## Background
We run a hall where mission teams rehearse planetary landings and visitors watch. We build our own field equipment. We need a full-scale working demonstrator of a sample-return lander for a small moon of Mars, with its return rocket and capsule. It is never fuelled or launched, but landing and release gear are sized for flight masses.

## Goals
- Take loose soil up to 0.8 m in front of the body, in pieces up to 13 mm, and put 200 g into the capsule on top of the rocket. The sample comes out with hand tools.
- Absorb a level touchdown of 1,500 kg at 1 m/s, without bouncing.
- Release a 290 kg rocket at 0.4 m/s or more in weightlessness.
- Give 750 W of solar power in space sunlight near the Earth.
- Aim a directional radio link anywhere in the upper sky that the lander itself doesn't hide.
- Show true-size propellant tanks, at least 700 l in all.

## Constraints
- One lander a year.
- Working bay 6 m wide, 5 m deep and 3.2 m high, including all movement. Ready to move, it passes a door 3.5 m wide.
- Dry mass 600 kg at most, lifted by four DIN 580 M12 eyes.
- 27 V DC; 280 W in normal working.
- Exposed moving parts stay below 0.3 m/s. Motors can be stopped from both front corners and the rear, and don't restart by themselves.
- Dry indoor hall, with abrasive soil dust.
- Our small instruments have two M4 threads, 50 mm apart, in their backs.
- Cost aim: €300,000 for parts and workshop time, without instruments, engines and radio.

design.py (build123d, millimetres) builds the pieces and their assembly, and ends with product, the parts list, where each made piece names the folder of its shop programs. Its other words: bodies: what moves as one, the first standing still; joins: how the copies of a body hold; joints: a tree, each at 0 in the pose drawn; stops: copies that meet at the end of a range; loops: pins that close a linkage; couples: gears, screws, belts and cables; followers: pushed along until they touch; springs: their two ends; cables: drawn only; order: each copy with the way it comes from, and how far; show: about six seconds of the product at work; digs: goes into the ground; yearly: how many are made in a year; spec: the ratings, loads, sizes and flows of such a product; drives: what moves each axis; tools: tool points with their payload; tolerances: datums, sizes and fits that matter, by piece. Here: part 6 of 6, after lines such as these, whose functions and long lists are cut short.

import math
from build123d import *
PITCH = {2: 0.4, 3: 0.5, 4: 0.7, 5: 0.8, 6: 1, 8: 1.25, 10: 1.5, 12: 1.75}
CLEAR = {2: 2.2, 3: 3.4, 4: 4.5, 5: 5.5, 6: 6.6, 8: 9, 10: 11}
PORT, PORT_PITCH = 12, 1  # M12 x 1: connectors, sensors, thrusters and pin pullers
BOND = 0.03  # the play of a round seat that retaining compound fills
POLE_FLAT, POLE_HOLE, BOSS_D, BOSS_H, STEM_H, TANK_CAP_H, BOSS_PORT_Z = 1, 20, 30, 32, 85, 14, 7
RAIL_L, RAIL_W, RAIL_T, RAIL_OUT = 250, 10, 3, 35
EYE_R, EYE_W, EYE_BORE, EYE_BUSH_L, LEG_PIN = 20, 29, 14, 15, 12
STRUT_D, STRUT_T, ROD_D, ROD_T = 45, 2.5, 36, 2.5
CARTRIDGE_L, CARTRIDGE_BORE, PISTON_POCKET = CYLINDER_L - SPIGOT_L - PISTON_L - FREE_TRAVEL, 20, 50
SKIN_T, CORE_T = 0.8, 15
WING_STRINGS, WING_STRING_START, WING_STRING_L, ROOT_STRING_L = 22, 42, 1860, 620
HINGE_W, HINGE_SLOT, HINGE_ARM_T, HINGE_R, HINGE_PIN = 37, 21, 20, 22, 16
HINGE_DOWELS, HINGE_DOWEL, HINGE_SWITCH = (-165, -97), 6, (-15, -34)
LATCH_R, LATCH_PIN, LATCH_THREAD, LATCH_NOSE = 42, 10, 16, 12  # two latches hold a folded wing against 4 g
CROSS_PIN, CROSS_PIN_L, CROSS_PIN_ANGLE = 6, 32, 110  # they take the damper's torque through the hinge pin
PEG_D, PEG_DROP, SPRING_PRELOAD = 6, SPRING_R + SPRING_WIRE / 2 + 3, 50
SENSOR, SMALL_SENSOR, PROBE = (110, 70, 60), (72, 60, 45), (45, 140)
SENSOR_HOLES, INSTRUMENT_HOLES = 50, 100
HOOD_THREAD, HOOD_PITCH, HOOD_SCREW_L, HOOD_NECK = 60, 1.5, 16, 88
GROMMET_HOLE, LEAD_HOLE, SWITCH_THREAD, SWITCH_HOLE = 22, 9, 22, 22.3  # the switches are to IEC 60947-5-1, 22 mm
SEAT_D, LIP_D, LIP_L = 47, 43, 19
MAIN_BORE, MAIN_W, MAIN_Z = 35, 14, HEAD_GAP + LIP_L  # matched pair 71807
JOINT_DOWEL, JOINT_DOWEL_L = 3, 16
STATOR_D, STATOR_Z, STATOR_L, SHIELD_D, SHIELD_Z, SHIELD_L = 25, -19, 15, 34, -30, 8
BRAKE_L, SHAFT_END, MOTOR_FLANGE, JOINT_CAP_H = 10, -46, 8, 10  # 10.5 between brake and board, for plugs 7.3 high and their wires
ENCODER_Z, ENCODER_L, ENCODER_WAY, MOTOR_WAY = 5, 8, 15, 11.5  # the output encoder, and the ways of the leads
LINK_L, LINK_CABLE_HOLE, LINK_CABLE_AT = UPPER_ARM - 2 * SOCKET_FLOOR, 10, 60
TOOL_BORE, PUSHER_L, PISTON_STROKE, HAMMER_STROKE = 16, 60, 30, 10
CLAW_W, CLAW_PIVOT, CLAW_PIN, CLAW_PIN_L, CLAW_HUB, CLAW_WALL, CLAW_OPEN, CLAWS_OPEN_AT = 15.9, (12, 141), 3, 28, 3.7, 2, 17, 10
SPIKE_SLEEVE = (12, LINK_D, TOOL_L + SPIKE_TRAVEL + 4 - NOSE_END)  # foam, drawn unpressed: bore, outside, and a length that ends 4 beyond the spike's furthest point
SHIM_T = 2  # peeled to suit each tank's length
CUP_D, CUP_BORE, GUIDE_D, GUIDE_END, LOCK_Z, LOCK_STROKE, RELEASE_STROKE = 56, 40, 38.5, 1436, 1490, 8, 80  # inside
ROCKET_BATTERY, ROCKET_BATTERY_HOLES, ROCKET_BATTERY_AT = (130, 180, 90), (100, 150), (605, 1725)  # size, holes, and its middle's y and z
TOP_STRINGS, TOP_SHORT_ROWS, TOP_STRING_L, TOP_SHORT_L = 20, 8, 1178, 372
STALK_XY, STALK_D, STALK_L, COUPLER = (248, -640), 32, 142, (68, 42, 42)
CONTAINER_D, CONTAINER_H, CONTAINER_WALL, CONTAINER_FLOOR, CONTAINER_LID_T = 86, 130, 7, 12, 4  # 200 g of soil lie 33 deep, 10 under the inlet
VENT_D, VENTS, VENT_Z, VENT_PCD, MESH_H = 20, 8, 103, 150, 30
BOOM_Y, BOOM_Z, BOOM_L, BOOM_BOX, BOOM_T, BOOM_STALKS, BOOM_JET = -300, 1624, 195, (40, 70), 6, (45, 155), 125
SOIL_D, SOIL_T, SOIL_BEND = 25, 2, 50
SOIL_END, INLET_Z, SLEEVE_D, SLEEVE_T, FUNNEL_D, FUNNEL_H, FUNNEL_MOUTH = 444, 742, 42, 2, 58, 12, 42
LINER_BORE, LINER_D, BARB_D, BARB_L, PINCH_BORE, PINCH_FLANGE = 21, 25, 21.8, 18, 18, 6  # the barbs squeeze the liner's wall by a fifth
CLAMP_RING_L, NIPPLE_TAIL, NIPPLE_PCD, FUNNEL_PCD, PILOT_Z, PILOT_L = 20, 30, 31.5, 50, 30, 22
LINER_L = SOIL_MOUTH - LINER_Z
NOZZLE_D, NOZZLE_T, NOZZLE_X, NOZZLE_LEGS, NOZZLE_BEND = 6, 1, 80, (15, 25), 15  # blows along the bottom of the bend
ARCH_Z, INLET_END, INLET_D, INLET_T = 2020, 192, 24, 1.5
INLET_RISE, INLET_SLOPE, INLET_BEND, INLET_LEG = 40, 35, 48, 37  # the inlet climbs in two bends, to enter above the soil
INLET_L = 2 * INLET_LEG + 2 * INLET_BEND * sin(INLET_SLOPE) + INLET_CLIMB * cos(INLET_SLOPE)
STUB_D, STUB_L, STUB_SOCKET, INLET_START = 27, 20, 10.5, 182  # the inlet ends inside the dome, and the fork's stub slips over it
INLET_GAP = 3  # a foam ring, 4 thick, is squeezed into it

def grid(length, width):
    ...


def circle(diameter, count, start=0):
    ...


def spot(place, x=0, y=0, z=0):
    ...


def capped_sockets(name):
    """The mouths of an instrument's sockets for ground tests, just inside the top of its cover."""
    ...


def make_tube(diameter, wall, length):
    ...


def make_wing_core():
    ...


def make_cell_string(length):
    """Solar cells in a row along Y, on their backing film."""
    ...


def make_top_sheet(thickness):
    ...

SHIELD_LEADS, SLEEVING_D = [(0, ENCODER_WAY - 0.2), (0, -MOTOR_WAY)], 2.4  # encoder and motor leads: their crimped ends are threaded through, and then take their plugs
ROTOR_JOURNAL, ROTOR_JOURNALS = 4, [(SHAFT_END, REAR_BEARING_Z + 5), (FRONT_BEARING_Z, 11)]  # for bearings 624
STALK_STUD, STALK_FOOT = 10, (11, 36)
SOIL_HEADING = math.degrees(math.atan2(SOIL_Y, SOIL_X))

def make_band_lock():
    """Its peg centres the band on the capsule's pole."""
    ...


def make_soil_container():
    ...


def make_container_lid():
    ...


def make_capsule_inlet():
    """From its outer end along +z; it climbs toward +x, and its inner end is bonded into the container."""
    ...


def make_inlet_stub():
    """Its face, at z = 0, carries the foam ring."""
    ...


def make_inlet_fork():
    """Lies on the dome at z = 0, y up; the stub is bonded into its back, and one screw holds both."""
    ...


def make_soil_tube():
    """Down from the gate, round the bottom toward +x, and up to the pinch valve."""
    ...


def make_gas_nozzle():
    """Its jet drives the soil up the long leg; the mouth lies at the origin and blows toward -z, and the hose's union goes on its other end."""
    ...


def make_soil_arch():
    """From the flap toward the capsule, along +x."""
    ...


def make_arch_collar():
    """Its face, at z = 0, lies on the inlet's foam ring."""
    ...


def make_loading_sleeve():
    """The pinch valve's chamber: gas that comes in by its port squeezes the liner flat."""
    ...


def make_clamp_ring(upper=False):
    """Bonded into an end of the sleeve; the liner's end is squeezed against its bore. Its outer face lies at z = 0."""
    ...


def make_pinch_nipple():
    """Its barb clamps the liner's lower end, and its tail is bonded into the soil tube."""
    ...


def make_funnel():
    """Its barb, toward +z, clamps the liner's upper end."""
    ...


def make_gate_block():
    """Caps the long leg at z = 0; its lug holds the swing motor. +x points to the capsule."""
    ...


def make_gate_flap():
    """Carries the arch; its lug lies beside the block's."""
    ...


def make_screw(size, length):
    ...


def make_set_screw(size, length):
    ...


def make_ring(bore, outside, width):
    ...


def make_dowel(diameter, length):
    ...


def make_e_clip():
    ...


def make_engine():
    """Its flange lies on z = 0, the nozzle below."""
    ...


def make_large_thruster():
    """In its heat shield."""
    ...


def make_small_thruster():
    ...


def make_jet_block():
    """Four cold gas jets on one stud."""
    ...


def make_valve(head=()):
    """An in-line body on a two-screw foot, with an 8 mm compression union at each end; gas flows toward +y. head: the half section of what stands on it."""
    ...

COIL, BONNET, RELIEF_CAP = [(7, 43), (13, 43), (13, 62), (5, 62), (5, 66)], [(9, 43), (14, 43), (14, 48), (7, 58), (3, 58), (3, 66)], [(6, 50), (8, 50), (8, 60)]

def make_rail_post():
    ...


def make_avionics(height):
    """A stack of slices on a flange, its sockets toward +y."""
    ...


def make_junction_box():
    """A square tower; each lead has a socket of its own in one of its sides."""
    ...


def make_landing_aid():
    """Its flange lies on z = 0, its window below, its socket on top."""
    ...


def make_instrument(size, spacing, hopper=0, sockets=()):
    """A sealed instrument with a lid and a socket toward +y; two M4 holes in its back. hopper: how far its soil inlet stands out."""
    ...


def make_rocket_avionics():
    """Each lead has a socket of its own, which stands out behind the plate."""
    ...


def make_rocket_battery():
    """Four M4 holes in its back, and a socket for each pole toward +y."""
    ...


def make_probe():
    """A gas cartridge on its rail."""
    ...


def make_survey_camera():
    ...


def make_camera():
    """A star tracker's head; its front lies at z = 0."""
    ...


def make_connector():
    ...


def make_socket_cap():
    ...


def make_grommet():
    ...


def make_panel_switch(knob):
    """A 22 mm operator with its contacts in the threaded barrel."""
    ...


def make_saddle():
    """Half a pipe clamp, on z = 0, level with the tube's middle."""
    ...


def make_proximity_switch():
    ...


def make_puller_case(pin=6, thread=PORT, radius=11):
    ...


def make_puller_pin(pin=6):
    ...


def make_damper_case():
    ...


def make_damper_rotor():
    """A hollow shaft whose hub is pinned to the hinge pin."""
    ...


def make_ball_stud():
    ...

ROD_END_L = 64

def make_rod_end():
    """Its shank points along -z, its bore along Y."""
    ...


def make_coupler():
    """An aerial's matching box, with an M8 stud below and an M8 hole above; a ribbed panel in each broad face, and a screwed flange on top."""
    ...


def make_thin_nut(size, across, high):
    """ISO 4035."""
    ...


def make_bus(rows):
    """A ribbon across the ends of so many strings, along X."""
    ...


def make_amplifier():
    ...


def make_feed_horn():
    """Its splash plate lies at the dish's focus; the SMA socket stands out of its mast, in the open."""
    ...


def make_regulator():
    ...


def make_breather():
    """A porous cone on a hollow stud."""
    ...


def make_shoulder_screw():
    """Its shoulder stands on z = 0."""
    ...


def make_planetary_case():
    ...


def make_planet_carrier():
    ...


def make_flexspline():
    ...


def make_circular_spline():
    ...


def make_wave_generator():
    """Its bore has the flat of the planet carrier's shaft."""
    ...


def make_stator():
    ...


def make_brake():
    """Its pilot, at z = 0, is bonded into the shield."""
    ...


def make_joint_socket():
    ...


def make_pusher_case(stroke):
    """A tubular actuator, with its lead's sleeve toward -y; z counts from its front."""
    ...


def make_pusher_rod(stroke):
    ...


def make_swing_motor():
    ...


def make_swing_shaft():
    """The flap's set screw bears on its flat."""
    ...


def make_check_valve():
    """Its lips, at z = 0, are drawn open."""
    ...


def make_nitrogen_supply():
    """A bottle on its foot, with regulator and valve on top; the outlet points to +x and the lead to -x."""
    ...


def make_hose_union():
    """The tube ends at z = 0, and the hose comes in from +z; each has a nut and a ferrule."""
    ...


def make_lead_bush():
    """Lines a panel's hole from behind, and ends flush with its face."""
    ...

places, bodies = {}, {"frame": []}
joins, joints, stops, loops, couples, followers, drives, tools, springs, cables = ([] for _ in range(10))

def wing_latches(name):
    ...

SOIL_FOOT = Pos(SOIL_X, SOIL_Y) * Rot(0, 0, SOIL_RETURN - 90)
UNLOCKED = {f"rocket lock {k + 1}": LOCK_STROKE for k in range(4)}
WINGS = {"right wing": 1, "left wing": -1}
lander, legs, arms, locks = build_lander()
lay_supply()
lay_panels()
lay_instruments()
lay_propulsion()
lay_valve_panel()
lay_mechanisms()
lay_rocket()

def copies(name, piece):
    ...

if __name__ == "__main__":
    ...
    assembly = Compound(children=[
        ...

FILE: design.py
        *copies("Band lock", make_band_lock()),  # Band lock
        *copies("Soil container", make_soil_container()),  # Soil container
        *copies("Container lid", make_container_lid()),  # Container lid
        *copies("Capsule inlet", make_capsule_inlet()),  # Capsule inlet
        *copies("Inlet stub", make_inlet_stub()),  # Inlet stub
        *copies("Inlet fork", make_inlet_fork()),  # Inlet fork
        *copies("Soil tube", make_soil_tube()),  # Soil tube
        *copies("Gas nozzle", make_gas_nozzle()),  # Gas nozzle
        *copies("Soil arch", make_soil_arch()),  # Soil arch
        *copies("Arch collar", make_arch_collar()),  # Arch collar
        *copies("Loading sleeve", make_loading_sleeve()),  # Loading sleeve
        *copies("Pilot stub", make_tube(NOZZLE_D, NOZZLE_T, PILOT_L)),  # Pilot stub
        *copies("Lower clamp ring", make_clamp_ring()),  # Lower clamp ring
        *copies("Upper clamp ring", make_clamp_ring(upper=True)),  # Upper clamp ring
        *copies("Pinch nipple", make_pinch_nipple()),  # Pinch nipple
        *copies("Funnel", make_funnel()),  # Funnel
        *copies("Gate block", make_gate_block()),  # Gate block
        *copies("Gate flap", make_gate_flap()),  # Gate flap
        *copies("Engine", make_engine()),  # Engine
        *copies("Large thruster", make_large_thruster()),  # Large thruster
        *copies("Small thruster", make_small_thruster()),  # Small thruster
        *copies("Jet block", make_jet_block()),  # Jet block
        *copies("Valve", make_valve(COIL)),  # Valve
        *copies("Panel regulator", make_valve(BONNET)),  # Panel regulator
        *copies("Panel check valve", make_valve()),  # Panel check valve
        *copies("Relief valve", make_valve(RELIEF_CAP)),  # Relief valve
        *copies("Rail post", make_rail_post()),  # Rail post
        *copies("Gas regulator", make_regulator()),  # Gas regulator
        *copies("Breather", make_breather()),  # Breather
        *copies("Tank shim", make_ring(CLEAR[6], BOSS_D, SHIM_T)),  # Tank shim
        *copies("Battery", make_avionics(190)),  # Battery
        *copies("Computer", make_avionics(150)),  # Computer
        *copies("Radio", make_avionics(130)),  # Radio
        *copies("Inertial unit", make_avionics(120)),  # Inertial unit
        *copies("Junction box", make_junction_box()),  # Junction box
        *copies("Gas analyser", make_instrument((150, 140, 135), INSTRUMENT_HOLES, 7.5, capped_sockets("Analyser cover"))),  # Gas analyser
        *copies("Spectrometer", make_instrument((170, 130, 52), INSTRUMENT_HOLES, sockets=capped_sockets("Spectrometer cover"))),  # Spectrometer
        *copies("Rocket avionics", make_rocket_avionics()),  # Rocket avionics
        *copies("Rocket battery", make_rocket_battery()),  # Rocket battery
        *copies("Laser altimeter", make_landing_aid()),  # Laser altimeter
        *copies("Doppler radar", make_landing_aid()),  # Doppler radar
        *copies("Survey camera", make_survey_camera()),  # Survey camera
        *copies("Star camera", make_camera()),  # Star camera
        *copies("Black sensor", make_instrument(SENSOR, SENSOR_HOLES)),  # Black sensor
        *copies("Beige sensor", make_instrument(SENSOR, SENSOR_HOLES)),  # Beige sensor
        *copies("Purple sensor", make_instrument(SENSOR, SENSOR_HOLES)),  # Purple sensor
        *copies("Pink sensor", make_instrument(SENSOR, SENSOR_HOLES)),  # Pink sensor
        *copies("Gold sensor", make_instrument(SENSOR, SENSOR_HOLES)),  # Gold sensor
        *copies("Gold monitor", make_instrument(SMALL_SENSOR, SENSOR_HOLES)),  # Gold monitor
        *copies("Grey monitor", make_instrument(SMALL_SENSOR, SENSOR_HOLES)),  # Grey monitor
        *copies("Dark monitor", make_instrument(SMALL_SENSOR, SENSOR_HOLES)),  # Dark monitor
        *copies("Gold probe", make_probe()),  # Gold probe
        *copies("Dark probe", make_probe()),  # Dark probe
        *copies("Biology module", make_ring(0, 56, 18)),  # Biology module
        *copies("Socket cap", make_socket_cap()),  # Socket cap
        *copies("Connector", make_connector()),  # Connector
        *copies("Bus connector", make_connector()),  # Bus connector
        *copies("Power connector", make_connector()),  # Power connector
        *copies("Umbilical", make_connector()),  # Umbilical
        *copies("Lead bush", make_lead_bush()),  # Lead bush
        *copies("Link bush", make_ring(8, LINK_CABLE_HOLE - 0.1, 3)),  # Link bush
        *copies("Nitrogen supply", make_nitrogen_supply()),  # Nitrogen supply
        *copies("Hose union", make_hose_union()),  # Hose union
        *copies("Mesh sleeve", make_ring(CONTAINER_D + 0.1, CONTAINER_D + 2, MESH_H)),  # Mesh sleeve
        *copies("Check valve", make_check_valve()),  # Check valve
        *copies("Pinch liner", make_ring(LINER_BORE, LINER_D, LINER_L)),  # Pinch liner
        *copies("Inlet seal", make_ring(INLET_D - 2 * INLET_T, SOIL_D + 3, INLET_GAP)),  # Inlet seal
        *copies("Spike sleeve", make_ring(*SPIKE_SLEEVE)),  # Spike sleeve
        *copies("Grommet", make_grommet()),  # Grommet
        *copies("Stop button", make_panel_switch(20)),  # Stop button
        *copies("Main switch", make_panel_switch(15)),  # Main switch
        *copies("Reset button", make_panel_switch(13)),  # Reset button
        *copies("Ground socket", make_panel_switch(14)),  # Ground socket
        *copies("Switch nut", make_ring(SWITCH_THREAD, 29, 6)),  # Switch nut
        *copies("Saddle", make_saddle()),  # Saddle
        *copies("Contact switch", make_proximity_switch()),  # Contact switch
        *copies("Pin puller", make_puller_case()),  # Pin puller
        *copies("Lock pin", make_puller_pin()),  # Lock pin
        *copies("Latch actuator", make_puller_case(LATCH_PIN, LATCH_THREAD, LATCH_NOSE)),  # Latch actuator
        *copies("Latch pin", make_puller_pin(LATCH_PIN)),  # Latch pin
        *copies("Damper", make_damper_case()),  # Damper
        *copies("Damper rotor", make_damper_rotor()),  # Damper rotor
        *copies("Wing core", make_wing_core()),  # Wing core
        *copies("Top core", make_top_sheet(CORE_T)),  # Top core
        *copies("Wing string", make_cell_string(WING_STRING_L)),  # Wing string
        *copies("Root string", make_cell_string(ROOT_STRING_L)),  # Root string
        *copies("Middle string", make_cell_string(TOP_SHORT_L)),  # Middle string
        *copies("Top string", make_cell_string(TOP_STRING_L)),  # Top string
        *copies("Short string", make_cell_string(TOP_SHORT_L)),  # Short string
        *copies("Wing bus", make_bus(WING_STRINGS)),  # Wing bus
        *copies("Top bus", make_bus(TOP_STRINGS)),  # Top bus
        *copies("Short bus", make_bus(TOP_SHORT_ROWS)),  # Short bus
        *copies("Aerial amplifier", make_amplifier()),  # Aerial amplifier
        *copies("Aerial coupler", make_coupler()),  # Aerial coupler
        *copies("Feed horn", make_feed_horn()),  # Feed horn
        *copies("Spring peg", make_dowel(PEG_D, 50)),  # Spring peg
        *copies("Joint dowel", make_dowel(JOINT_DOWEL, JOINT_DOWEL_L)),  # Joint dowel
        *copies("Claw pin", make_dowel(CLAW_PIN, CLAW_PIN_L)),  # Claw pin
        *copies("Hinge dowel", make_dowel(HINGE_DOWEL, 20)),  # Hinge dowel
        *copies("Cross pin", make_ring(CROSS_PIN - 2.4, CROSS_PIN, CROSS_PIN_L)),  # Cross pin
        *copies("Band screw", make_shoulder_screw()),  # Band screw
        *copies("Flap set screw", make_set_screw(6, 16)),  # Flap set screw
        *copies("Hinge bush", make_ring(HINGE_PIN + 0.06, HINGE_PIN + 2, 8)),  # Hinge bush
        *copies("Eye bush", make_ring(LEG_PIN + 0.04, EYE_BORE, EYE_BUSH_L)),  # Eye bush
        *copies("Lock nut", make_thin_nut(12, 18, 6)),  # Lock nut
        *copies("Flap lock nut", make_thin_nut(6, 10, 3)),  # Flap lock nut
        *copies("E-clip", make_e_clip()),  # E-clip
        *copies("Ball stud", make_ball_stud()),  # Ball stud
        *copies("Rod end", make_rod_end()),  # Rod end
        *copies("Crush cartridge", make_ring(CARTRIDGE_BORE, STRUT_D - 2 * STRUT_T - 1, CARTRIDGE_L)),  # Crush cartridge
        *copies("Stator", make_stator()),  # Stator
        *copies("Rotor", make_ring(6.04, 12, STATOR_L - 6)),  # Rotor
        *copies("Rotor bearing outer", make_ring(7.1, 13, 5)),  # Rotor bearing outer
        *copies("Rotor bearing inner", make_ring(4, 6.9, 5)),  # Rotor bearing inner
        *copies("Brake", make_brake()),  # Brake
        *copies("Brake hub", make_ring(ROTOR_JOURNAL + BOND, 8.8, BRAKE_L - 2)),  # Brake hub
        *copies("Lead sleeve", make_ring(1.8, SLEEVING_D - BOND, SHIELD_L)),  # Lead sleeve
        *copies("Sensor magnet", make_ring(0, 6, 2)),  # Sensor magnet
        *copies("Planetary case", make_planetary_case()),  # Planetary case
        *copies("Planet carrier", make_planet_carrier()),  # Planet carrier
        *copies("Sun gear", make_ring(ROTOR_JOURNAL + BOND, 6.2, 7)),  # Sun gear
        *copies("Flexspline", make_flexspline()),  # Flexspline
        *copies("Wave generator", make_wave_generator()),  # Wave generator
        *copies("Circular spline", make_circular_spline()),  # Circular spline
        *copies("Main bearing inner", make_ring(MAIN_BORE, 40.95, MAIN_W)),  # Main bearing inner
        *copies("Main bearing outer", make_ring(41.05, SEAT_D, MAIN_W)),  # Main bearing outer
        *copies("Lip seal", make_ring(38.06, LIP_D - BOND, 3)),  # Lip seal
        *copies("Encoder reader", make_ring(38.05, 40.2, ENCODER_L)),  # Encoder reader
        *copies("Encoder scale", make_ring(40.8, LIP_D - 0.05, ENCODER_L)),  # Encoder scale
        *copies("Joint socket", make_joint_socket()),  # Joint socket
        *copies("Piston actuator", make_pusher_case(PISTON_STROKE)),  # Piston actuator
        *copies("Piston rod", make_pusher_rod(PISTON_STROKE)),  # Piston rod
        *copies("Hammer actuator", make_pusher_case(HAMMER_STROKE)),  # Hammer actuator
        *copies("Hammer rod", make_pusher_rod(HAMMER_STROKE)),  # Hammer rod
        *copies("Swing motor", make_swing_motor()),  # Swing motor
        *copies("Swing shaft", make_swing_shaft()),  # Swing shaft
        *copies("Screw M2x4", make_screw(2, 4)),  # Screw M2x4
        *copies("Screw M2x6", make_screw(2, 6)),  # Screw M2x6
        *copies("Screw M3x6", make_screw(3, 6)),  # Screw M3x6
        *copies("Screw M3x8", make_screw(3, 8)),  # Screw M3x8
        *copies("Screw M3x10", make_screw(3, 10)),  # Screw M3x10
        *copies("Screw M3x16", make_screw(3, 16)),  # Screw M3x16
        *copies("Screw M3x20", make_screw(3, 20)),  # Screw M3x20
        *copies("Screw M3x25", make_screw(3, 25)),  # Screw M3x25
        *copies("Screw M4x6", make_screw(4, 6)),  # Screw M4x6
        *copies("Screw M4x8", make_screw(4, 8)),  # Screw M4x8
        *copies("Screw M4x10", make_screw(4, 10)),  # Screw M4x10
        *copies("Screw M4x12", make_screw(4, 12)),  # Screw M4x12
        *copies("Screw M4x14", make_screw(4, 14)),  # Screw M4x14
        *copies("Screw M4x16", make_screw(4, 16)),  # Screw M4x16
        *copies("Screw M5x14", make_screw(5, 14)),  # Screw M5x14
        *copies("Screw M5x16", make_screw(5, 16)),  # Screw M5x16
        *copies("Screw M6x12", make_screw(6, 12)),  # Screw M6x12
        *copies("Screw M6x14", make_screw(6, 14)),  # Screw M6x14
        *copies("Screw M6x16", make_screw(6, 16)),  # Screw M6x16
        *copies("Screw M6x25", make_screw(6, 25)),  # Screw M6x25
        *copies("Screw M8x20", make_screw(8, 20)),  # Screw M8x20
        *copies("Screw M8x25", make_screw(8, 25)),  # Screw M8x25
        *copies("Screw M8x35", make_screw(8, 35)),  # Screw M8x35
        *copies("Screw M8x45", make_screw(8, 45)),  # Screw M8x45
        *copies("Screw M10x25", make_screw(10, 25)),  # Screw M10x25
    ])

SHEET, BAR, STEEL = "aluminium 5052-H32", "aluminium 6061-T6", "stainless steel 304"
WHITE, BLACK, GREY, BEIGE, GOLD, BRONZED = "#e4e2da paint", "#161616 paint", "#a9adb4 paint", "#cfc3a0 paint", "#96661a paint", "#6f6346 paint"
BARE, CELLS = "aluminium", "#474c7c plastic"
MOTOR = "frameless brushless motor 25 x 8, 27 V 20 W, 0.06 N m"
BRAKE = "power-off brake 20 mm, 27 V 2 W, 0.05 N m"
PLANETARY = "planetary gearbox 22 mm, two stages, 16:1"
WAVE_GEAR = "strain wave gear set, size 17, flat cup, piloted spline, 100:1"
MAIN_BEARING = "angular contact bearing 71807, preloaded pair 35 x 47 x 14"
ENCODER = "inductive absolute ring encoder 38 x 43"
PUSHER = "tubular DC linear actuator 16 mm, 27 V 0.3 A, 30 mm stroke, 20 N, self-locking, with end switches"
HAMMER = "hammer solenoid 16 mm with return spring, 27 V 0.4 A, 10 mm stroke"
SWING_MOTOR = "brushless gear motor 32 mm with brake, absolute encoder and RS-485 driver, 27 V 0.6 A, 10 N m"
PIN_PULLER = "shape-memory actuator, pin puller 6 mm, 27 V 1 A, 220 N, reset by hand"
LATCH = "paraffin actuator, hardened dry-lubricated latch pin 10 mm, 27 V 10 W, 220 N, spring return"
DAMPER = "rotary vane damper 56 mm, 16 mm hollow shaft, one way, adjustable to 500 N m s/rad, 100 N m"


def made(material, finish, **more):
    return {"material": material, "finish": finish, **more}


def bought(name, finish, grams, **more):
    return {"bought": name, "finish": finish, "grams": grams, **more}


def thread(male, size, start, end, pitch=None):
    return {"male": male, "d": size, "pitch": pitch or PITCH[size], "from": start, "to": end}


def stud(size, length, pitch=None):
    return thread(True, size, (0, 0, 0), (0, 0, -length), pitch)


def back_threads(spacing, size=4, start=0):
    return [thread(False, size, (x, y, 0), (x, y, 10)) for x, y in circle(spacing, 2, start)]


def socket_threads(cover):
    return [thread(False, PORT, spot(socket), spot(socket, z=-10), PORT_PITCH) for socket in capped_sockets(cover)]


HOOD_SCREW = thread(True, HOOD_THREAD, (0, 0, -4), (0, 0, -HOOD_SCREW_L), HOOD_PITCH)
SWITCH_SCREW = thread(True, SWITCH_THREAD, (0, 0, -2), (0, 0, -20), 1.5)
ROD_SCREW = thread(True, 4, (0, 0, 2), (0, 0, 9))

MADE = {
    "Deck": made(SHEET, WHITE),
    "Top ring": made(SHEET, WHITE),
    "Corner post": made(SHEET, WHITE),
    "Ring web": made(SHEET, WHITE),
    "Lifting boss": made(BAR, WHITE),
    "Loom hook": made(SHEET, WHITE),
    "Column": made(BAR, WHITE),
    "Beam": made(BAR, WHITE),
    "Seat post": made(BAR, BARE),
    "Seat plate": made(SHEET, BARE),
    "Spring cup": made(BAR, BARE),
    "Front panel": made(SHEET, WHITE),
    "Left bow panel": made(SHEET, WHITE),
    "Right bow panel": made(SHEET, WHITE),
    "Left panel": made(SHEET, WHITE),
    "Right panel": made(SHEET, WHITE),
    "Quarter panel": made(SHEET, WHITE),
    "Service panel": made(SHEET, WHITE),
    "Tank bowl": made(SHEET, BARE),
    "Tank dome": made(SHEET, BARE),
    "Tank boss": made(BAR, BARE),
    "Tank cap": made(BAR, BARE),
    "Belt lug": made(SHEET, BARE),
    "Tank doubler": made("PA12", BARE),
    "Tank gusset": made(SHEET, BARE),
    "Tank heel": made(SHEET, BARE),
    "Gusset strap": made(BAR, BARE),
    "Tank foot": made(SHEET, BARE),
    "Sphere half": made(SHEET, BARE),
    "Bottle half": made(SHEET, BRONZED),
    "Bottle stem": made(BAR, BARE),
    "Sphere bracket": made(SHEET, WHITE),
    "Valve frame": made(SHEET, WHITE),
    "Valve web": made(SHEET, WHITE),
    "Valve plate": made(SHEET, "#55534e paint"),
    "Manifold riser": made(STEEL, "stainless steel"),
    "Manifold rail": made(STEEL, "gold"),
    "Leg clevis": made(BAR, BARE),
    "Leg pin": made("stainless steel 303", "stainless steel"),
    "Strut eye": made(BAR, BARE),
    "Brace head": made(BAR, BARE),
    "Brace foot": made(BAR, BARE),
    "Brace": made(BAR, BARE),
    "Knuckle": made(BAR, BARE),
    "Pad dish": made(SHEET, BARE),
    "Pad cover": made(SHEET, BARE),
    "Foot hub": made(BAR, BARE),
    "Foot cap": made(BAR, BARE),
    "Strut cap": made(BAR, BARE),
    "Strut cylinder": made(BAR, BARE),
    "Gland": made(BAR, BARE),
    "Piston": made(BAR, BARE),
    "Leg spring": made(STEEL, "stainless steel"),
    "Strut rod": made(BAR, BARE),
    "Stop collar": made(BAR, BARE),
    "Rod foot": made(BAR, BARE),
    "Wing skin": made(SHEET, GREY),
    "Wing rib": made(BAR, BLACK),
    "Tip bar": made(BAR, BLACK),
    "Wing aerial": made(SHEET, BLACK),
    "Hinge bracket": made(BAR, BLACK),
    "Hinge arm": made(BAR, BLACK),
    "Hinge pin": made("alloy steel 42CrMo4", "nickel"),
    "Spring arbor": made(BAR, BLACK),
    "Hinge spring": made("stainless spring steel 301", "stainless steel"),
    "Top skin": made(SHEET, "#3a3a3c paint"),
    "Panel post": made(BAR, BARE),
    "Outrigger bar": made(BAR, WHITE),
    "Outrigger stay": made(BAR, WHITE),
    "Footing": made(SHEET, WHITE),
    "Cluster post": made(BAR, BARE),
    "Cluster shelf": made(SHEET, WHITE),
    "Stop bracket": made(SHEET, WHITE),
    "Gold case": made(BAR, GOLD, folder="case"),
    "Grey case": made(BAR, GREY, folder="case"),
    "Power case": made(BAR, BLACK),
    "Controller board": made("FR4", "green plastic"),
    "Power board": made("FR4", "green plastic"),
    "Analyser cover": made(SHEET, GOLD),
    "Spectrometer cover": made(SHEET, WHITE),
    "Avionics cover": made(SHEET, WHITE),
    "Drum back": made(SHEET, BARE),

    "Drum": made(BAR, BARE),
    "Drum rim": made(SHEET, BARE),
    "Red lid": made(SHEET, "#c81e10 paint"),
    "Tracker band": made(SHEET, BLACK),
    "Tracker cheek": made(SHEET, BLACK),
    "Tracker hood": made(BAR, BLACK, threads=[HOOD_SCREW]),
    "Rocket hood": made(BAR, BLACK, threads=[HOOD_SCREW]),
    "Standoff": made(BAR, WHITE),
    "Joint head": made(BAR, WHITE),
    "Base head": made(BAR, BARE),
    "Turret head": made(BAR, GOLD),
    "Motor housing": made("aluminium 7075-T6", BARE),
    "Bearing shield": made(BAR, BARE),
    "Rotor shaft": made("stainless steel 303", "stainless steel"),
    "Bearing spacer": made(BAR, BARE),
    "Centring ring": made(BAR, BARE),
    "Gear cover": made(BAR, WHITE),
    "Turret cover": made(BAR, BARE),
    "Joint cap": made(BAR, WHITE),
    "Driver board": made("FR4", "green plastic"),
    "Link tube": made(BAR, WHITE),
    "Link collar": made(BAR, WHITE),
    "Sampler barrel": made(BAR, BARE),
    "Sampler fork": made("aluminium 7075-T6", BARE),
    "Penetrator barrel": made(BAR, BARE),
    "Claw": made("aluminium 7075-T6", BARE),
    "Claw spring": made("stainless spring steel 301", "stainless steel", flexible=True),
    "Soil piston": made("acetal (POM)", "white plastic"),
    "Spike": made("stainless steel 420", "stainless steel"),
    "Striker": made("stainless steel 420", "stainless steel"),
    "Spike guide": made("phosphor bronze", "bronze"),
    "Spike spring": made(STEEL, "stainless steel"),
    "Mast foot": made(SHEET, WHITE),
    "Mast tube": made(BAR, WHITE),
    "Mast head": made(SHEET, WHITE),
    "Dish hub": made(BAR, BARE),
    "Dish": made(SHEET, "#3a3a3c paint"),
    "Rocket deck": made(SHEET, BARE),
    "Rocket roof": made(SHEET, BARE),
    "Rocket side": made(SHEET, BARE),
    "Battery tray": made(SHEET, BARE),
    "Guide pin": made(BAR, BARE),
    "Pusher spring": made(STEEL, "stainless steel"),
    "Rocket tank half": made(SHEET, BARE),
    "Right equipment plate": made(SHEET, WHITE),
    "Left equipment plate": made(SHEET, WHITE),
    "Tracker mount": made(SHEET, BLACK),
    "Sensor boom": made(BAR, WHITE, threads=[thread(False, 8, (-BOOM_BOX[1] / 2, 0, z), (6 - BOOM_BOX[1] / 2, 0, z)) for z in BOOM_STALKS]),
    "Vane": made(SHEET, WHITE),
    "Vane web": made(SHEET, GOLD),
    "Stalk": made(BAR, WHITE),
    "Aerial disc": made(BAR, WHITE, threads=[stud(8, STALK_STUD)]),
    "Aerial spike": made(BAR, WHITE, threads=[stud(8, STALK_STUD)]),
    "Capsule seat": made(BAR, BARE),
    "Capsule dome": made(SHEET, "#7d2a0c paint"),
    "Capsule base": made(SHEET, BARE),
    "Capsule key": made(BAR, BARE),
    "Capsule band": made(STEEL, "stainless steel"),
    "Band spring": made(STEEL, "stainless steel"),
    "Band buckle": made(STEEL, "stainless steel"),
    "Band lock": made(BAR, WHITE),
    "Soil container": made("titanium grade 2", "titanium"),
    "Container lid": made("titanium grade 2", "titanium"),
    "Capsule inlet": made(BAR, BARE),
    "Inlet stub": made(BAR, BARE),
    "Inlet fork": made(BAR, BARE),
    "Soil tube": made(BAR, BARE),
    "Gas nozzle": made(BAR, BARE),
    "Soil arch": made(BAR, BARE),
    "Arch collar": made(BAR, BARE),
    "Loading sleeve": made(BAR, GOLD),
    "Pilot stub": made(BAR, GOLD),
    "Lower clamp ring": made(BAR, GOLD),
    "Upper clamp ring": made(BAR, GOLD),
    "Pinch nipple": made(BAR, BARE),
    "Funnel": made(BAR, GOLD),
    "Gate block": made(BAR, BEIGE),
    "Gate flap": made(BAR, BEIGE),
}
BOUGHT = {
    "Engine": bought("bipropellant engine 130 N with valve block 27 V", "#4a4642 paint", 2600),
    "Large thruster": bought("bipropellant thruster 54 N in heat shield, valves 27 V 8 W", BARE, 550, threads=[stud(PORT, 8, PORT_PITCH)]),
    "Small thruster": bought("attitude thruster 13 N, valves 27 V 5 W", "stainless steel", 240, threads=[stud(PORT, 8, PORT_PITCH)]),
    "Jet block": bought("cold gas jet block 4 x 0.8 N, 27 V", "stainless steel", 220, threads=[stud(PORT, 6, PORT_PITCH)]),
    "Valve": bought("in-line solenoid valve, normally closed, 27 V 5 W, 8 mm compression unions", "stainless steel", 330, material=STEEL),
    "Panel regulator": bought("in-line gas regulator, set to 2 bar, 8 mm compression unions", "stainless steel", 300, material=STEEL),
    "Panel check valve": bought("in-line check valve, 8 mm compression unions", "stainless steel", 200, material=STEEL),
    "Relief valve": bought("in-line relief valve, opens at 3 bar, 8 mm compression unions", "stainless steel", 240, material=STEEL),
    "Rail post": bought("hexagon spacer M4 x 35, male and female", "brass", 11, threads=[stud(4, 6), thread(False, 4, (0, 0, RAIL_OUT), (0, 0, RAIL_OUT - 8))]),
    "Gas regulator": bought("gas regulator with shut-off valve 27 V 5 W", "stainless steel", 240, threads=[stud(PORT, 6, PORT_PITCH)]),
    "Breather": bought("sintered breather plug M5, open both ways", "bronze", 3, threads=[stud(5, 7)]),
    "Tank shim": bought("laminated peel shim washer 6.6 x 30 x 2", BARE, 4),
    "Battery": bought("battery 27 V 50 Ah with three fused 15 A charge regulators, 20 A output fuse, protection and thermistor", GREY, 22000),
    "Computer": bought("two-channel flight computer 27 V 30 W", BLACK, 9000),
    "Radio": bought("X-band transponder 27 V 60 W", BARE, 8000),
    "Inertial unit": bought("inertial measuring unit 27 V 20 W", GOLD, 7000),
    "Junction box": bought("junction box with 72 keyed M12 sockets, two of them for 16 A, a fuse for each outlet, wired to order", GREY, 3600),
    "Gas analyser": bought("gas chromatograph with thermal analyser 27 V 20 W", BARE, 5500, threads=back_threads(INSTRUMENT_HOLES) + socket_threads("Analyser cover")),
    "Spectrometer": bought("neutron and gamma spectrometer 27 V 8 W", BARE, 2000, threads=back_threads(INSTRUMENT_HOLES) + socket_threads("Spectrometer cover")),
    "Rocket avionics": bought("return rocket's computer and radio 27 V, with 20 keyed sockets", BARE, 4500, threads=back_threads(INSTRUMENT_HOLES)),
    "Rocket battery": bought("battery 27 V 10 Ah with charge regulator, 5 A output fuse, protection and thermistor", GREY, 4000,
                             threads=[thread(False, 4, (x, y, 0), (x, y, 10)) for x, y in grid(*ROCKET_BATTERY_HOLES)]),
    "Laser altimeter": bought("laser altimeter 27 V 15 W", BLACK, 2200),
    "Doppler radar": bought("Doppler landing radar 27 V 15 W", GREY, 2000),
    "Survey camera": bought("telescope camera 27 V 8 W", BLACK, 4500, threads=back_threads(INSTRUMENT_HOLES, 6)),
    "Star camera": bought("star tracker camera 27 V 5 W", BLACK, 900, threads=[thread(False, HOOD_THREAD, (0, 0, 0), (0, 0, -16), HOOD_PITCH)]),
    "Black sensor": bought("sun sensor 27 V 2 W", BLACK, 650, threads=back_threads(SENSOR_HOLES)),
    "Beige sensor": bought("landing camera 27 V 4 W", BEIGE, 700, threads=back_threads(SENSOR_HOLES)),
    "Purple sensor": bought("dust counter 27 V 2 W", "#7a3a55 paint", 650, threads=back_threads(SENSOR_HOLES)),
    "Pink sensor": bought("seismometer 27 V 2 W", "#d9b4cf paint", 800, threads=back_threads(SENSOR_HOLES)),
    "Gold sensor": bought("radiation dosimeter 27 V 2 W", GOLD, 650, threads=back_threads(SENSOR_HOLES)),
    "Gold monitor": bought("Moessbauer spectrometer, without its source, 27 V 2 W", GOLD, 350, threads=back_threads(SENSOR_HOLES)),
    "Grey monitor": bought("panoramic camera 27 V 2 W", GREY, 300, threads=back_threads(SENSOR_HOLES)),
    "Dark monitor": bought("magnetometer 27 V 1 W", "#3a3a3c paint", 300, threads=back_threads(SENSOR_HOLES)),
    "Gold probe": bought("thermal probe 27 V 2 W", "brass", 500, threads=back_threads(INSTRUMENT_HOLES, start=90)),
    "Dark probe": bought("carrier gas cartridge with valve 27 V", "#4a4642 paint", 500, threads=back_threads(INSTRUMENT_HOLES, start=90)),
    "Biology module": bought("sealed biology sample module", "titanium", 90),
    "Socket cap": bought("knurled dust cap M12 x 1", "stainless steel", 14, threads=[stud(PORT, 8, PORT_PITCH)]),
    "Connector": bought("keyed circular connector M12 x 1, 17 poles, 1.5 A a contact, with its plug", "stainless steel", 25, threads=[stud(PORT, 8, PORT_PITCH)]),
    "Bus connector": bought("keyed circular connector M12 x 1, 4 poles, 4 A a contact, with its plug", "stainless steel", 25, threads=[stud(PORT, 8, PORT_PITCH)]),
    "Power connector": bought("keyed circular connector M12 x 1, L-coded, 4 poles, 16 A a contact, with its plug", "stainless steel", 30, threads=[stud(PORT, 8, PORT_PITCH)]),
    "Umbilical": bought("pull-apart umbilical connector M12 x 1, 12 poles, with its plug and lanyard", "stainless steel", 30, threads=[stud(PORT, 8, PORT_PITCH)]),
    "Lead bush": bought("nylon cable bush 9 x 6.4", "black plastic", 0.4, material="PA6"),
    "Link bush": bought("silicone edge sleeve 10 x 8 x 3", "white plastic", 0.1, material="silicone"),
    "Nitrogen supply": bought("nitrogen supply: 1 l bottle, 200 bar, with fill port, burst disc, 6 bar regulator and solenoid valve 27 V 8 W", "stainless steel", 2800),
    "Hose union": bought("compression union, 6 mm tube to 8 x 6 hose, with ferrules and hose insert, 16 bar", "stainless steel", 32, material=STEEL),
    "Mesh sleeve": bought("sintered stainless mesh sleeve 86 x 30, 40 micron", "stainless steel", 40),
    "Check valve": bought("silicone duckbill check valve 21 mm", "white plastic", 2, material="silicone"),
    "Pinch liner": bought("pinch valve sleeve 21 x 25 x 280, shuts at 2 bar", "black rubber", 46, material="rubber NR"),
    "Inlet seal": bought("closed-cell silicone foam ring 21 x 28 x 4, PTFE faced", "black rubber", 0.3, material="foam"),
    "Spike sleeve": bought("soft open-cell polyurethane foam sleeve 12 x 25 x 25", "black rubber", 0.4, material="foam"),
    "Grommet": bought("grommet 22 x 17", "black rubber", 3, material="rubber"),
    "Stop button": bought("latching emergency stop button 22 mm, 2 NC, 6 A", "red plastic", 70, threads=[SWITCH_SCREW]),
    "Main switch": bought("main switch 22 mm, 32 V 20 A", "black plastic", 70, threads=[SWITCH_SCREW]),
    "Reset button": bought("push button 22 mm, 1 NO, 6 A", "blue plastic", 50, threads=[SWITCH_SCREW]),
    "Ground socket": bought("keyed ground power and data socket 22 mm, 36 V 16 A, with its cap", "stainless steel", 60, threads=[SWITCH_SCREW]),
    "Switch nut": bought("switch nut M22 x 1.5", "black plastic", 3, threads=[thread(False, SWITCH_THREAD, (0, 0, 0), (0, 0, 6), 1.5)]),
    "Saddle": bought("half of a two-screw pipe clip for 25 mm tube", "stainless steel", 36),
    "Contact switch": bought("inductive proximity switch M12 x 1, flush, 3 mm on all metals, 10 to 30 V", "stainless steel", 20, threads=[stud(PORT, 7, PORT_PITCH)]),
    "Pin puller": bought(PIN_PULLER, "stainless steel", 90, threads=[stud(PORT, 7, PORT_PITCH)]),
    "Lock pin": bought(PIN_PULLER, "stainless steel", 8),
    "Latch actuator": bought(LATCH, BLACK, 120, threads=[stud(LATCH_THREAD, 7, PORT_PITCH)]),
    "Latch pin": bought(LATCH, "stainless steel", 20),
    "Damper": bought(DAMPER, BLACK, 420),
    "Damper rotor": bought(DAMPER, "blackened steel", 150),
    "Wing core": bought("aluminium honeycomb 15 mm, 50 kg/m3, cut to the wing", BLACK, 1950),
    "Top core": bought("aluminium honeycomb 15 mm, 50 kg/m3, cut to the top panel", BLACK, 1020),
    "Wing string": bought("string of 30 tiles of shingled silicon solar cells, 34 V, with blocking diode", CELLS, 120),
    "Root string": bought("string of 10 tiles of shingled silicon solar cells, 13 V, with blocking diode", CELLS, 40),
    "Middle string": bought("string of 6 tiles of shingled silicon solar cells, 8 V, with blocking diode", CELLS, 24),
    "Top string": bought("string of 19 tiles of shingled silicon solar cells, 34 V, with blocking diode", CELLS, 76),
    "Short string": bought("string of 6 tiles of shingled silicon solar cells, 17 V, with blocking diode", CELLS, 24),
    "Wing bus": bought("tinned copper bus ribbon 8 x 0.3", "tin", 28, material="copper"),
    "Top bus": bought("tinned copper bus ribbon 8 x 0.3", "tin", 26, material="copper"),
    "Short bus": bought("tinned copper bus ribbon 8 x 0.3", "tin", 10, material="copper"),
    "Aerial amplifier": bought("radar aerial amplifier 27 V 2 W", BLACK, 380),
    "Aerial coupler": bought("X-band aerial coupler", WHITE, 160, threads=[stud(8, 12), thread(False, 8, (0, 0, COUPLER[2]), (0, 0, COUPLER[2] - 13))]),
    "Feed horn": bought("X-band splash plate feed with SMA socket", BARE, 340, threads=[stud(8, 14)]),
    "Spring peg": {"bought": "ISO2338 6x50"},
    "Joint dowel": {"bought": "ISO2338 3x16"},
    "Claw pin": {"bought": "ISO2338 3x28"},
    "Hinge dowel": {"bought": "ISO2338 6x20"},
    "Cross pin": bought("heavy duty spring pin 6 x 32", "blackened steel", 5),
    "Band screw": bought("shoulder screw 5 x 16, M4", "stainless steel", 5, threads=[stud(4, 7)]),
    "Flap set screw": {"bought": "ISO4026 M6x16"},
    "Hinge bush": bought("PTFE-lined dry bush 16 x 18 x 8", "bronze", 3),
    "Eye bush": bought("PTFE-lined dry bush 12 x 14 x 15", "bronze", 5),
    "Lock nut": {"bought": "ISO4035 M12"},
    "Flap lock nut": {"bought": "ISO4035 M6"},
    "E-clip": {"bought": "DIN6799 9"},
    "Ball stud": bought("ball stud 25 mm, M12, 16 across flats, stainless steel 17-4 PH", "stainless steel", 100, threads=[thread(True, 12, (0, 0, 26), (0, 0, 44))]),
    "Rod end": bought("rod end M12 male, 12 mm bore, with a PTFE-lined spherical bearing", "stainless steel", 95,
                      threads=[thread(True, 12, (0, 0, -24), (0, 0, -ROD_END_L))]),
    "Crush cartridge": bought("aluminium honeycomb crush cartridge 39 x 20 x 213, 5 kN", BARE, 35),
    "Stator": bought(MOTOR, "copper", 28),
    "Rotor": bought(MOTOR, "blackened steel", 6),
    "Rotor bearing outer": {"bought": "BEARING 624"},
    "Rotor bearing inner": {"bought": "BEARING 624"},
    "Brake": bought(BRAKE, "blackened steel", 18),
    "Brake hub": bought(BRAKE, "stainless steel", 3),
    "Lead sleeve": bought("silicone sleeving, a bush 1.8 x 2.4 x 8", "white plastic", 0.02, material="silicone"),
    "Sensor magnet": bought("diametrically magnetised disc magnet 6 x 2, N35H", "chrome", 0.4),
    "Planetary case": bought(PLANETARY, "stainless steel", 32),
    "Planet carrier": bought(PLANETARY, "stainless steel", 24),
    "Sun gear": bought(PLANETARY, "stainless steel", 1),
    "Flexspline": bought(WAVE_GEAR, "stainless steel", 30),
    "Wave generator": bought(WAVE_GEAR, "stainless steel", 30),
    "Circular spline": bought(WAVE_GEAR, "stainless steel", 45),
    "Main bearing inner": bought(MAIN_BEARING, "stainless steel", 26),
    "Main bearing outer": bought(MAIN_BEARING, "stainless steel", 32),
    "Lip seal": bought("metal-cased PTFE lip seal 38 x 43 x 3", "white plastic", 2),
    "Encoder reader": bought(ENCODER, "green plastic", 4),
    "Encoder scale": bought(ENCODER, "copper", 5),
    "Joint socket": bought("keyed socket M8, 6 poles, 3 A, with its T plug", "stainless steel", 6),
    "Piston actuator": bought(PUSHER, BLACK, 45),
    "Piston rod": bought(PUSHER, "stainless steel", 7, threads=[ROD_SCREW]),
    "Hammer actuator": bought(HAMMER, BLACK, 60),
    "Hammer rod": bought(HAMMER, "stainless steel", 6, threads=[ROD_SCREW]),
    "Swing motor": bought(SWING_MOTOR, BEIGE, 290),
    "Swing shaft": bought(SWING_MOTOR, "stainless steel", 25),
}

FRONT_ARM = ("front azimuth", "front shoulder", "front elbow", "front wrist")
REAR_ARM = ("rear azimuth", "rear shoulder", "rear elbow", "rear wrist")
RAISED, DIGGING, OVER_FUNNEL = (0, 0, -90, -25), (0, 72.3, -98, -24.3), (-97, -43, -62, -105)
STRETCHED, OVER_ANALYSER = (-44, 35, -215, 102), (-43.8, 21.8, -279.3, 102.4)
WING_LATCHES = {latch: LOCK_STROKE for name in WINGS for latch in wing_latches(name)}


def pose(arm, angles):
    return dict(zip(arm, angles))


product = {
    "name": "Sample-return lander",
    "yearly": 1,
    "pieces": {
        **{name: {"folder": name.lower().replace(" ", "_"), **piece} for name, piece in MADE.items()},
        **BOUGHT,
        **{name: {"bought": name.replace("Screw", "ISO4762")} for name in places if name.startswith("Screw")},
    },
    "bodies": bodies,
    "joins": joins,  # every screw is set with thread lock, which isn't listed
    "tolerances": {"together": [["Top ring", "Hinge bracket"]]},  # each bracket's dowel holes are reamed through the ring's
    "joints": joints,
    "stops": stops,
    "loops": loops,
    "couples": couples,
    "springs": springs,
    "followers": followers,
    # An arm's ranges are its joints' own; where it would meet the lander, the controller keeps it off, and no stop does
    "drives": drives,
    "tools": tools,
    "digs": ["Sampler fork-1", "Claw-1", "Claw-2", "Spike-1", "Spike sleeve-1"],
    # Rails. Every row of solar cells gives 34 V. Each wing (450 W, 13 A in full sun at the Earth) feeds a charge regulator of the 27 V battery by its
    # yellow harness; indoors the ground socket feeds the third. Battery, main switch, power board: 27 V, 16.5 A at most, through two 16 A
    # contacts a pole.
    #   Logic rail, 27 V, fused at 15 A: computer, radio, inertial unit, landing aids, star trackers, instruments, aerial amplifiers, contact switches;
    #   215 W, which is 9 A with the battery down to 24 V, or 60% of the fuse.
    #   Drive rail, 27 V, fused at 10 A: the controller boards, and by them all that moves; 7.4 A if every motor stalls. It runs through two relays in
    #   series, each held by one contact of all three stop buttons (one at each front corner, one on the service panel). After a stop it stays dead
    #   until the reset button has charged it through 10 ohm.
    # Both rails go to the junction box, where each lead has its own fused socket, with its rail and an RS-485 pair or its switched cores.
    # Each arm, and the dish, has a controller board in a gold case, fused at 3 A; an arm takes 2.7 A at most. Its cable goes from joint to joint.
    # Each joint's driver board makes 5 V, works its motor (red lead) and brake (white lead), and reads the output encoder (blue lead), the rotor's
    # magnet and the motor's current. Its comparator holds that current to 0.47 A, which is the gear's 37 N m; the processor sets lower limits.
    # The full bridge on each wrist's driver board works the tool, 0.4 A at most: the piston both ways, or the hammer, and that only on the ground.
    # The six other gold cases have twelve outputs of 1 A each on their second connector, 72 for 49 loads: 28 thrusters, 8 panel valves, 4 engines,
    # 4 wing latches, 4 rocket locks (each on another case) and the nitrogen valve, which also shuts the pinch valve.
    # The soil arch's motor has its own driver and encoder, on the drive rail and the bus; the locks fire only when it reads open.
    # The computer reads the legs' and wings' contact switches; two leg signals shut the engines down.
    # The rocket has a 27 V rail of its own, 3 A, from the top panel and its battery. Its avionics work its engine, jets and regulators, and have a
    # socket for each of the 20 leads; the umbilical joins them to the lander's bus.
    "cables": cables,
    "order": lander.steps,
    "show": [
        {"move": WING_LATCHES, "seconds": 0.1},
        {"move": {name: 90 for name in WINGS}, "seconds": 0.6},
        {"move": {name: 0 for name in WINGS}, "seconds": 0.9},
        {"move": {name: 0 for name in WING_LATCHES}, "seconds": 0.1},
        {"move": {**pose(FRONT_ARM, RAISED), **pose(REAR_ARM, RAISED), "dish azimuth": 50, "dish tilt": 35}, "seconds": 0.8},
        {"move": {**pose(FRONT_ARM, DIGGING), **pose(REAR_ARM, DIGGING), "rear azimuth": 30, "front piston": CLAWS_OPEN_AT}, "seconds": 0.9},
        {"move": {"rear hammer": HAMMER_STROKE, "front piston": 0}, "seconds": 0.3},
        {"move": {**pose(FRONT_ARM, RAISED), "rear hammer": 0, "dish azimuth": -50, "dish tilt": -35}, "seconds": 0.8},
        {"move": {**pose(FRONT_ARM, OVER_FUNNEL), **pose(REAR_ARM, RAISED)}, "seconds": 1.1},
        {"move": {"front piston": PISTON_STROKE}, "seconds": 0.3},
        {"move": {**pose(FRONT_ARM, RAISED), "front piston": CLAWS_OPEN_AT}, "seconds": 0.4},
        {"move": pose(FRONT_ARM, DIGGING), "seconds": 0.4},
        {"move": {"front piston": 0}, "seconds": 0.1},
        {"move": pose(FRONT_ARM, STRETCHED), "seconds": 0.5},
        {"move": pose(FRONT_ARM, OVER_ANALYSER), "seconds": 0.5},
        {"move": {"front piston": PISTON_STROKE}, "seconds": 0.2},
        {"move": {"soil arch": 85, **UNLOCKED}, "seconds": 0.5},
        {"move": {"rocket release": RELEASE_STROKE}, "seconds": 0.5},
    ],
    "spec": {
        "grams": 480000,
        "size": [5000, None, 2330],
        "volts": 27,
        "watts": 280,
        # With the pinch valve shut behind it, 17 g/s of nitrogen from the nozzle carry each bite of soil to the container at about 40 m/s
        "flows": [{"of": "nitrogen", "bar": 0.3, "in": spot(SOIL_FOOT, 2 * SOIL_BEND, 0, INLET_Z - 5),
                   "out": spot(Rot(0, 0, SOIL_HEADING), INLET_START - INLET_L + 3, 0, ARCH_Z + INLET_RISE), "open": {"soil arch": 0}, "bore": 13}],
    },
}
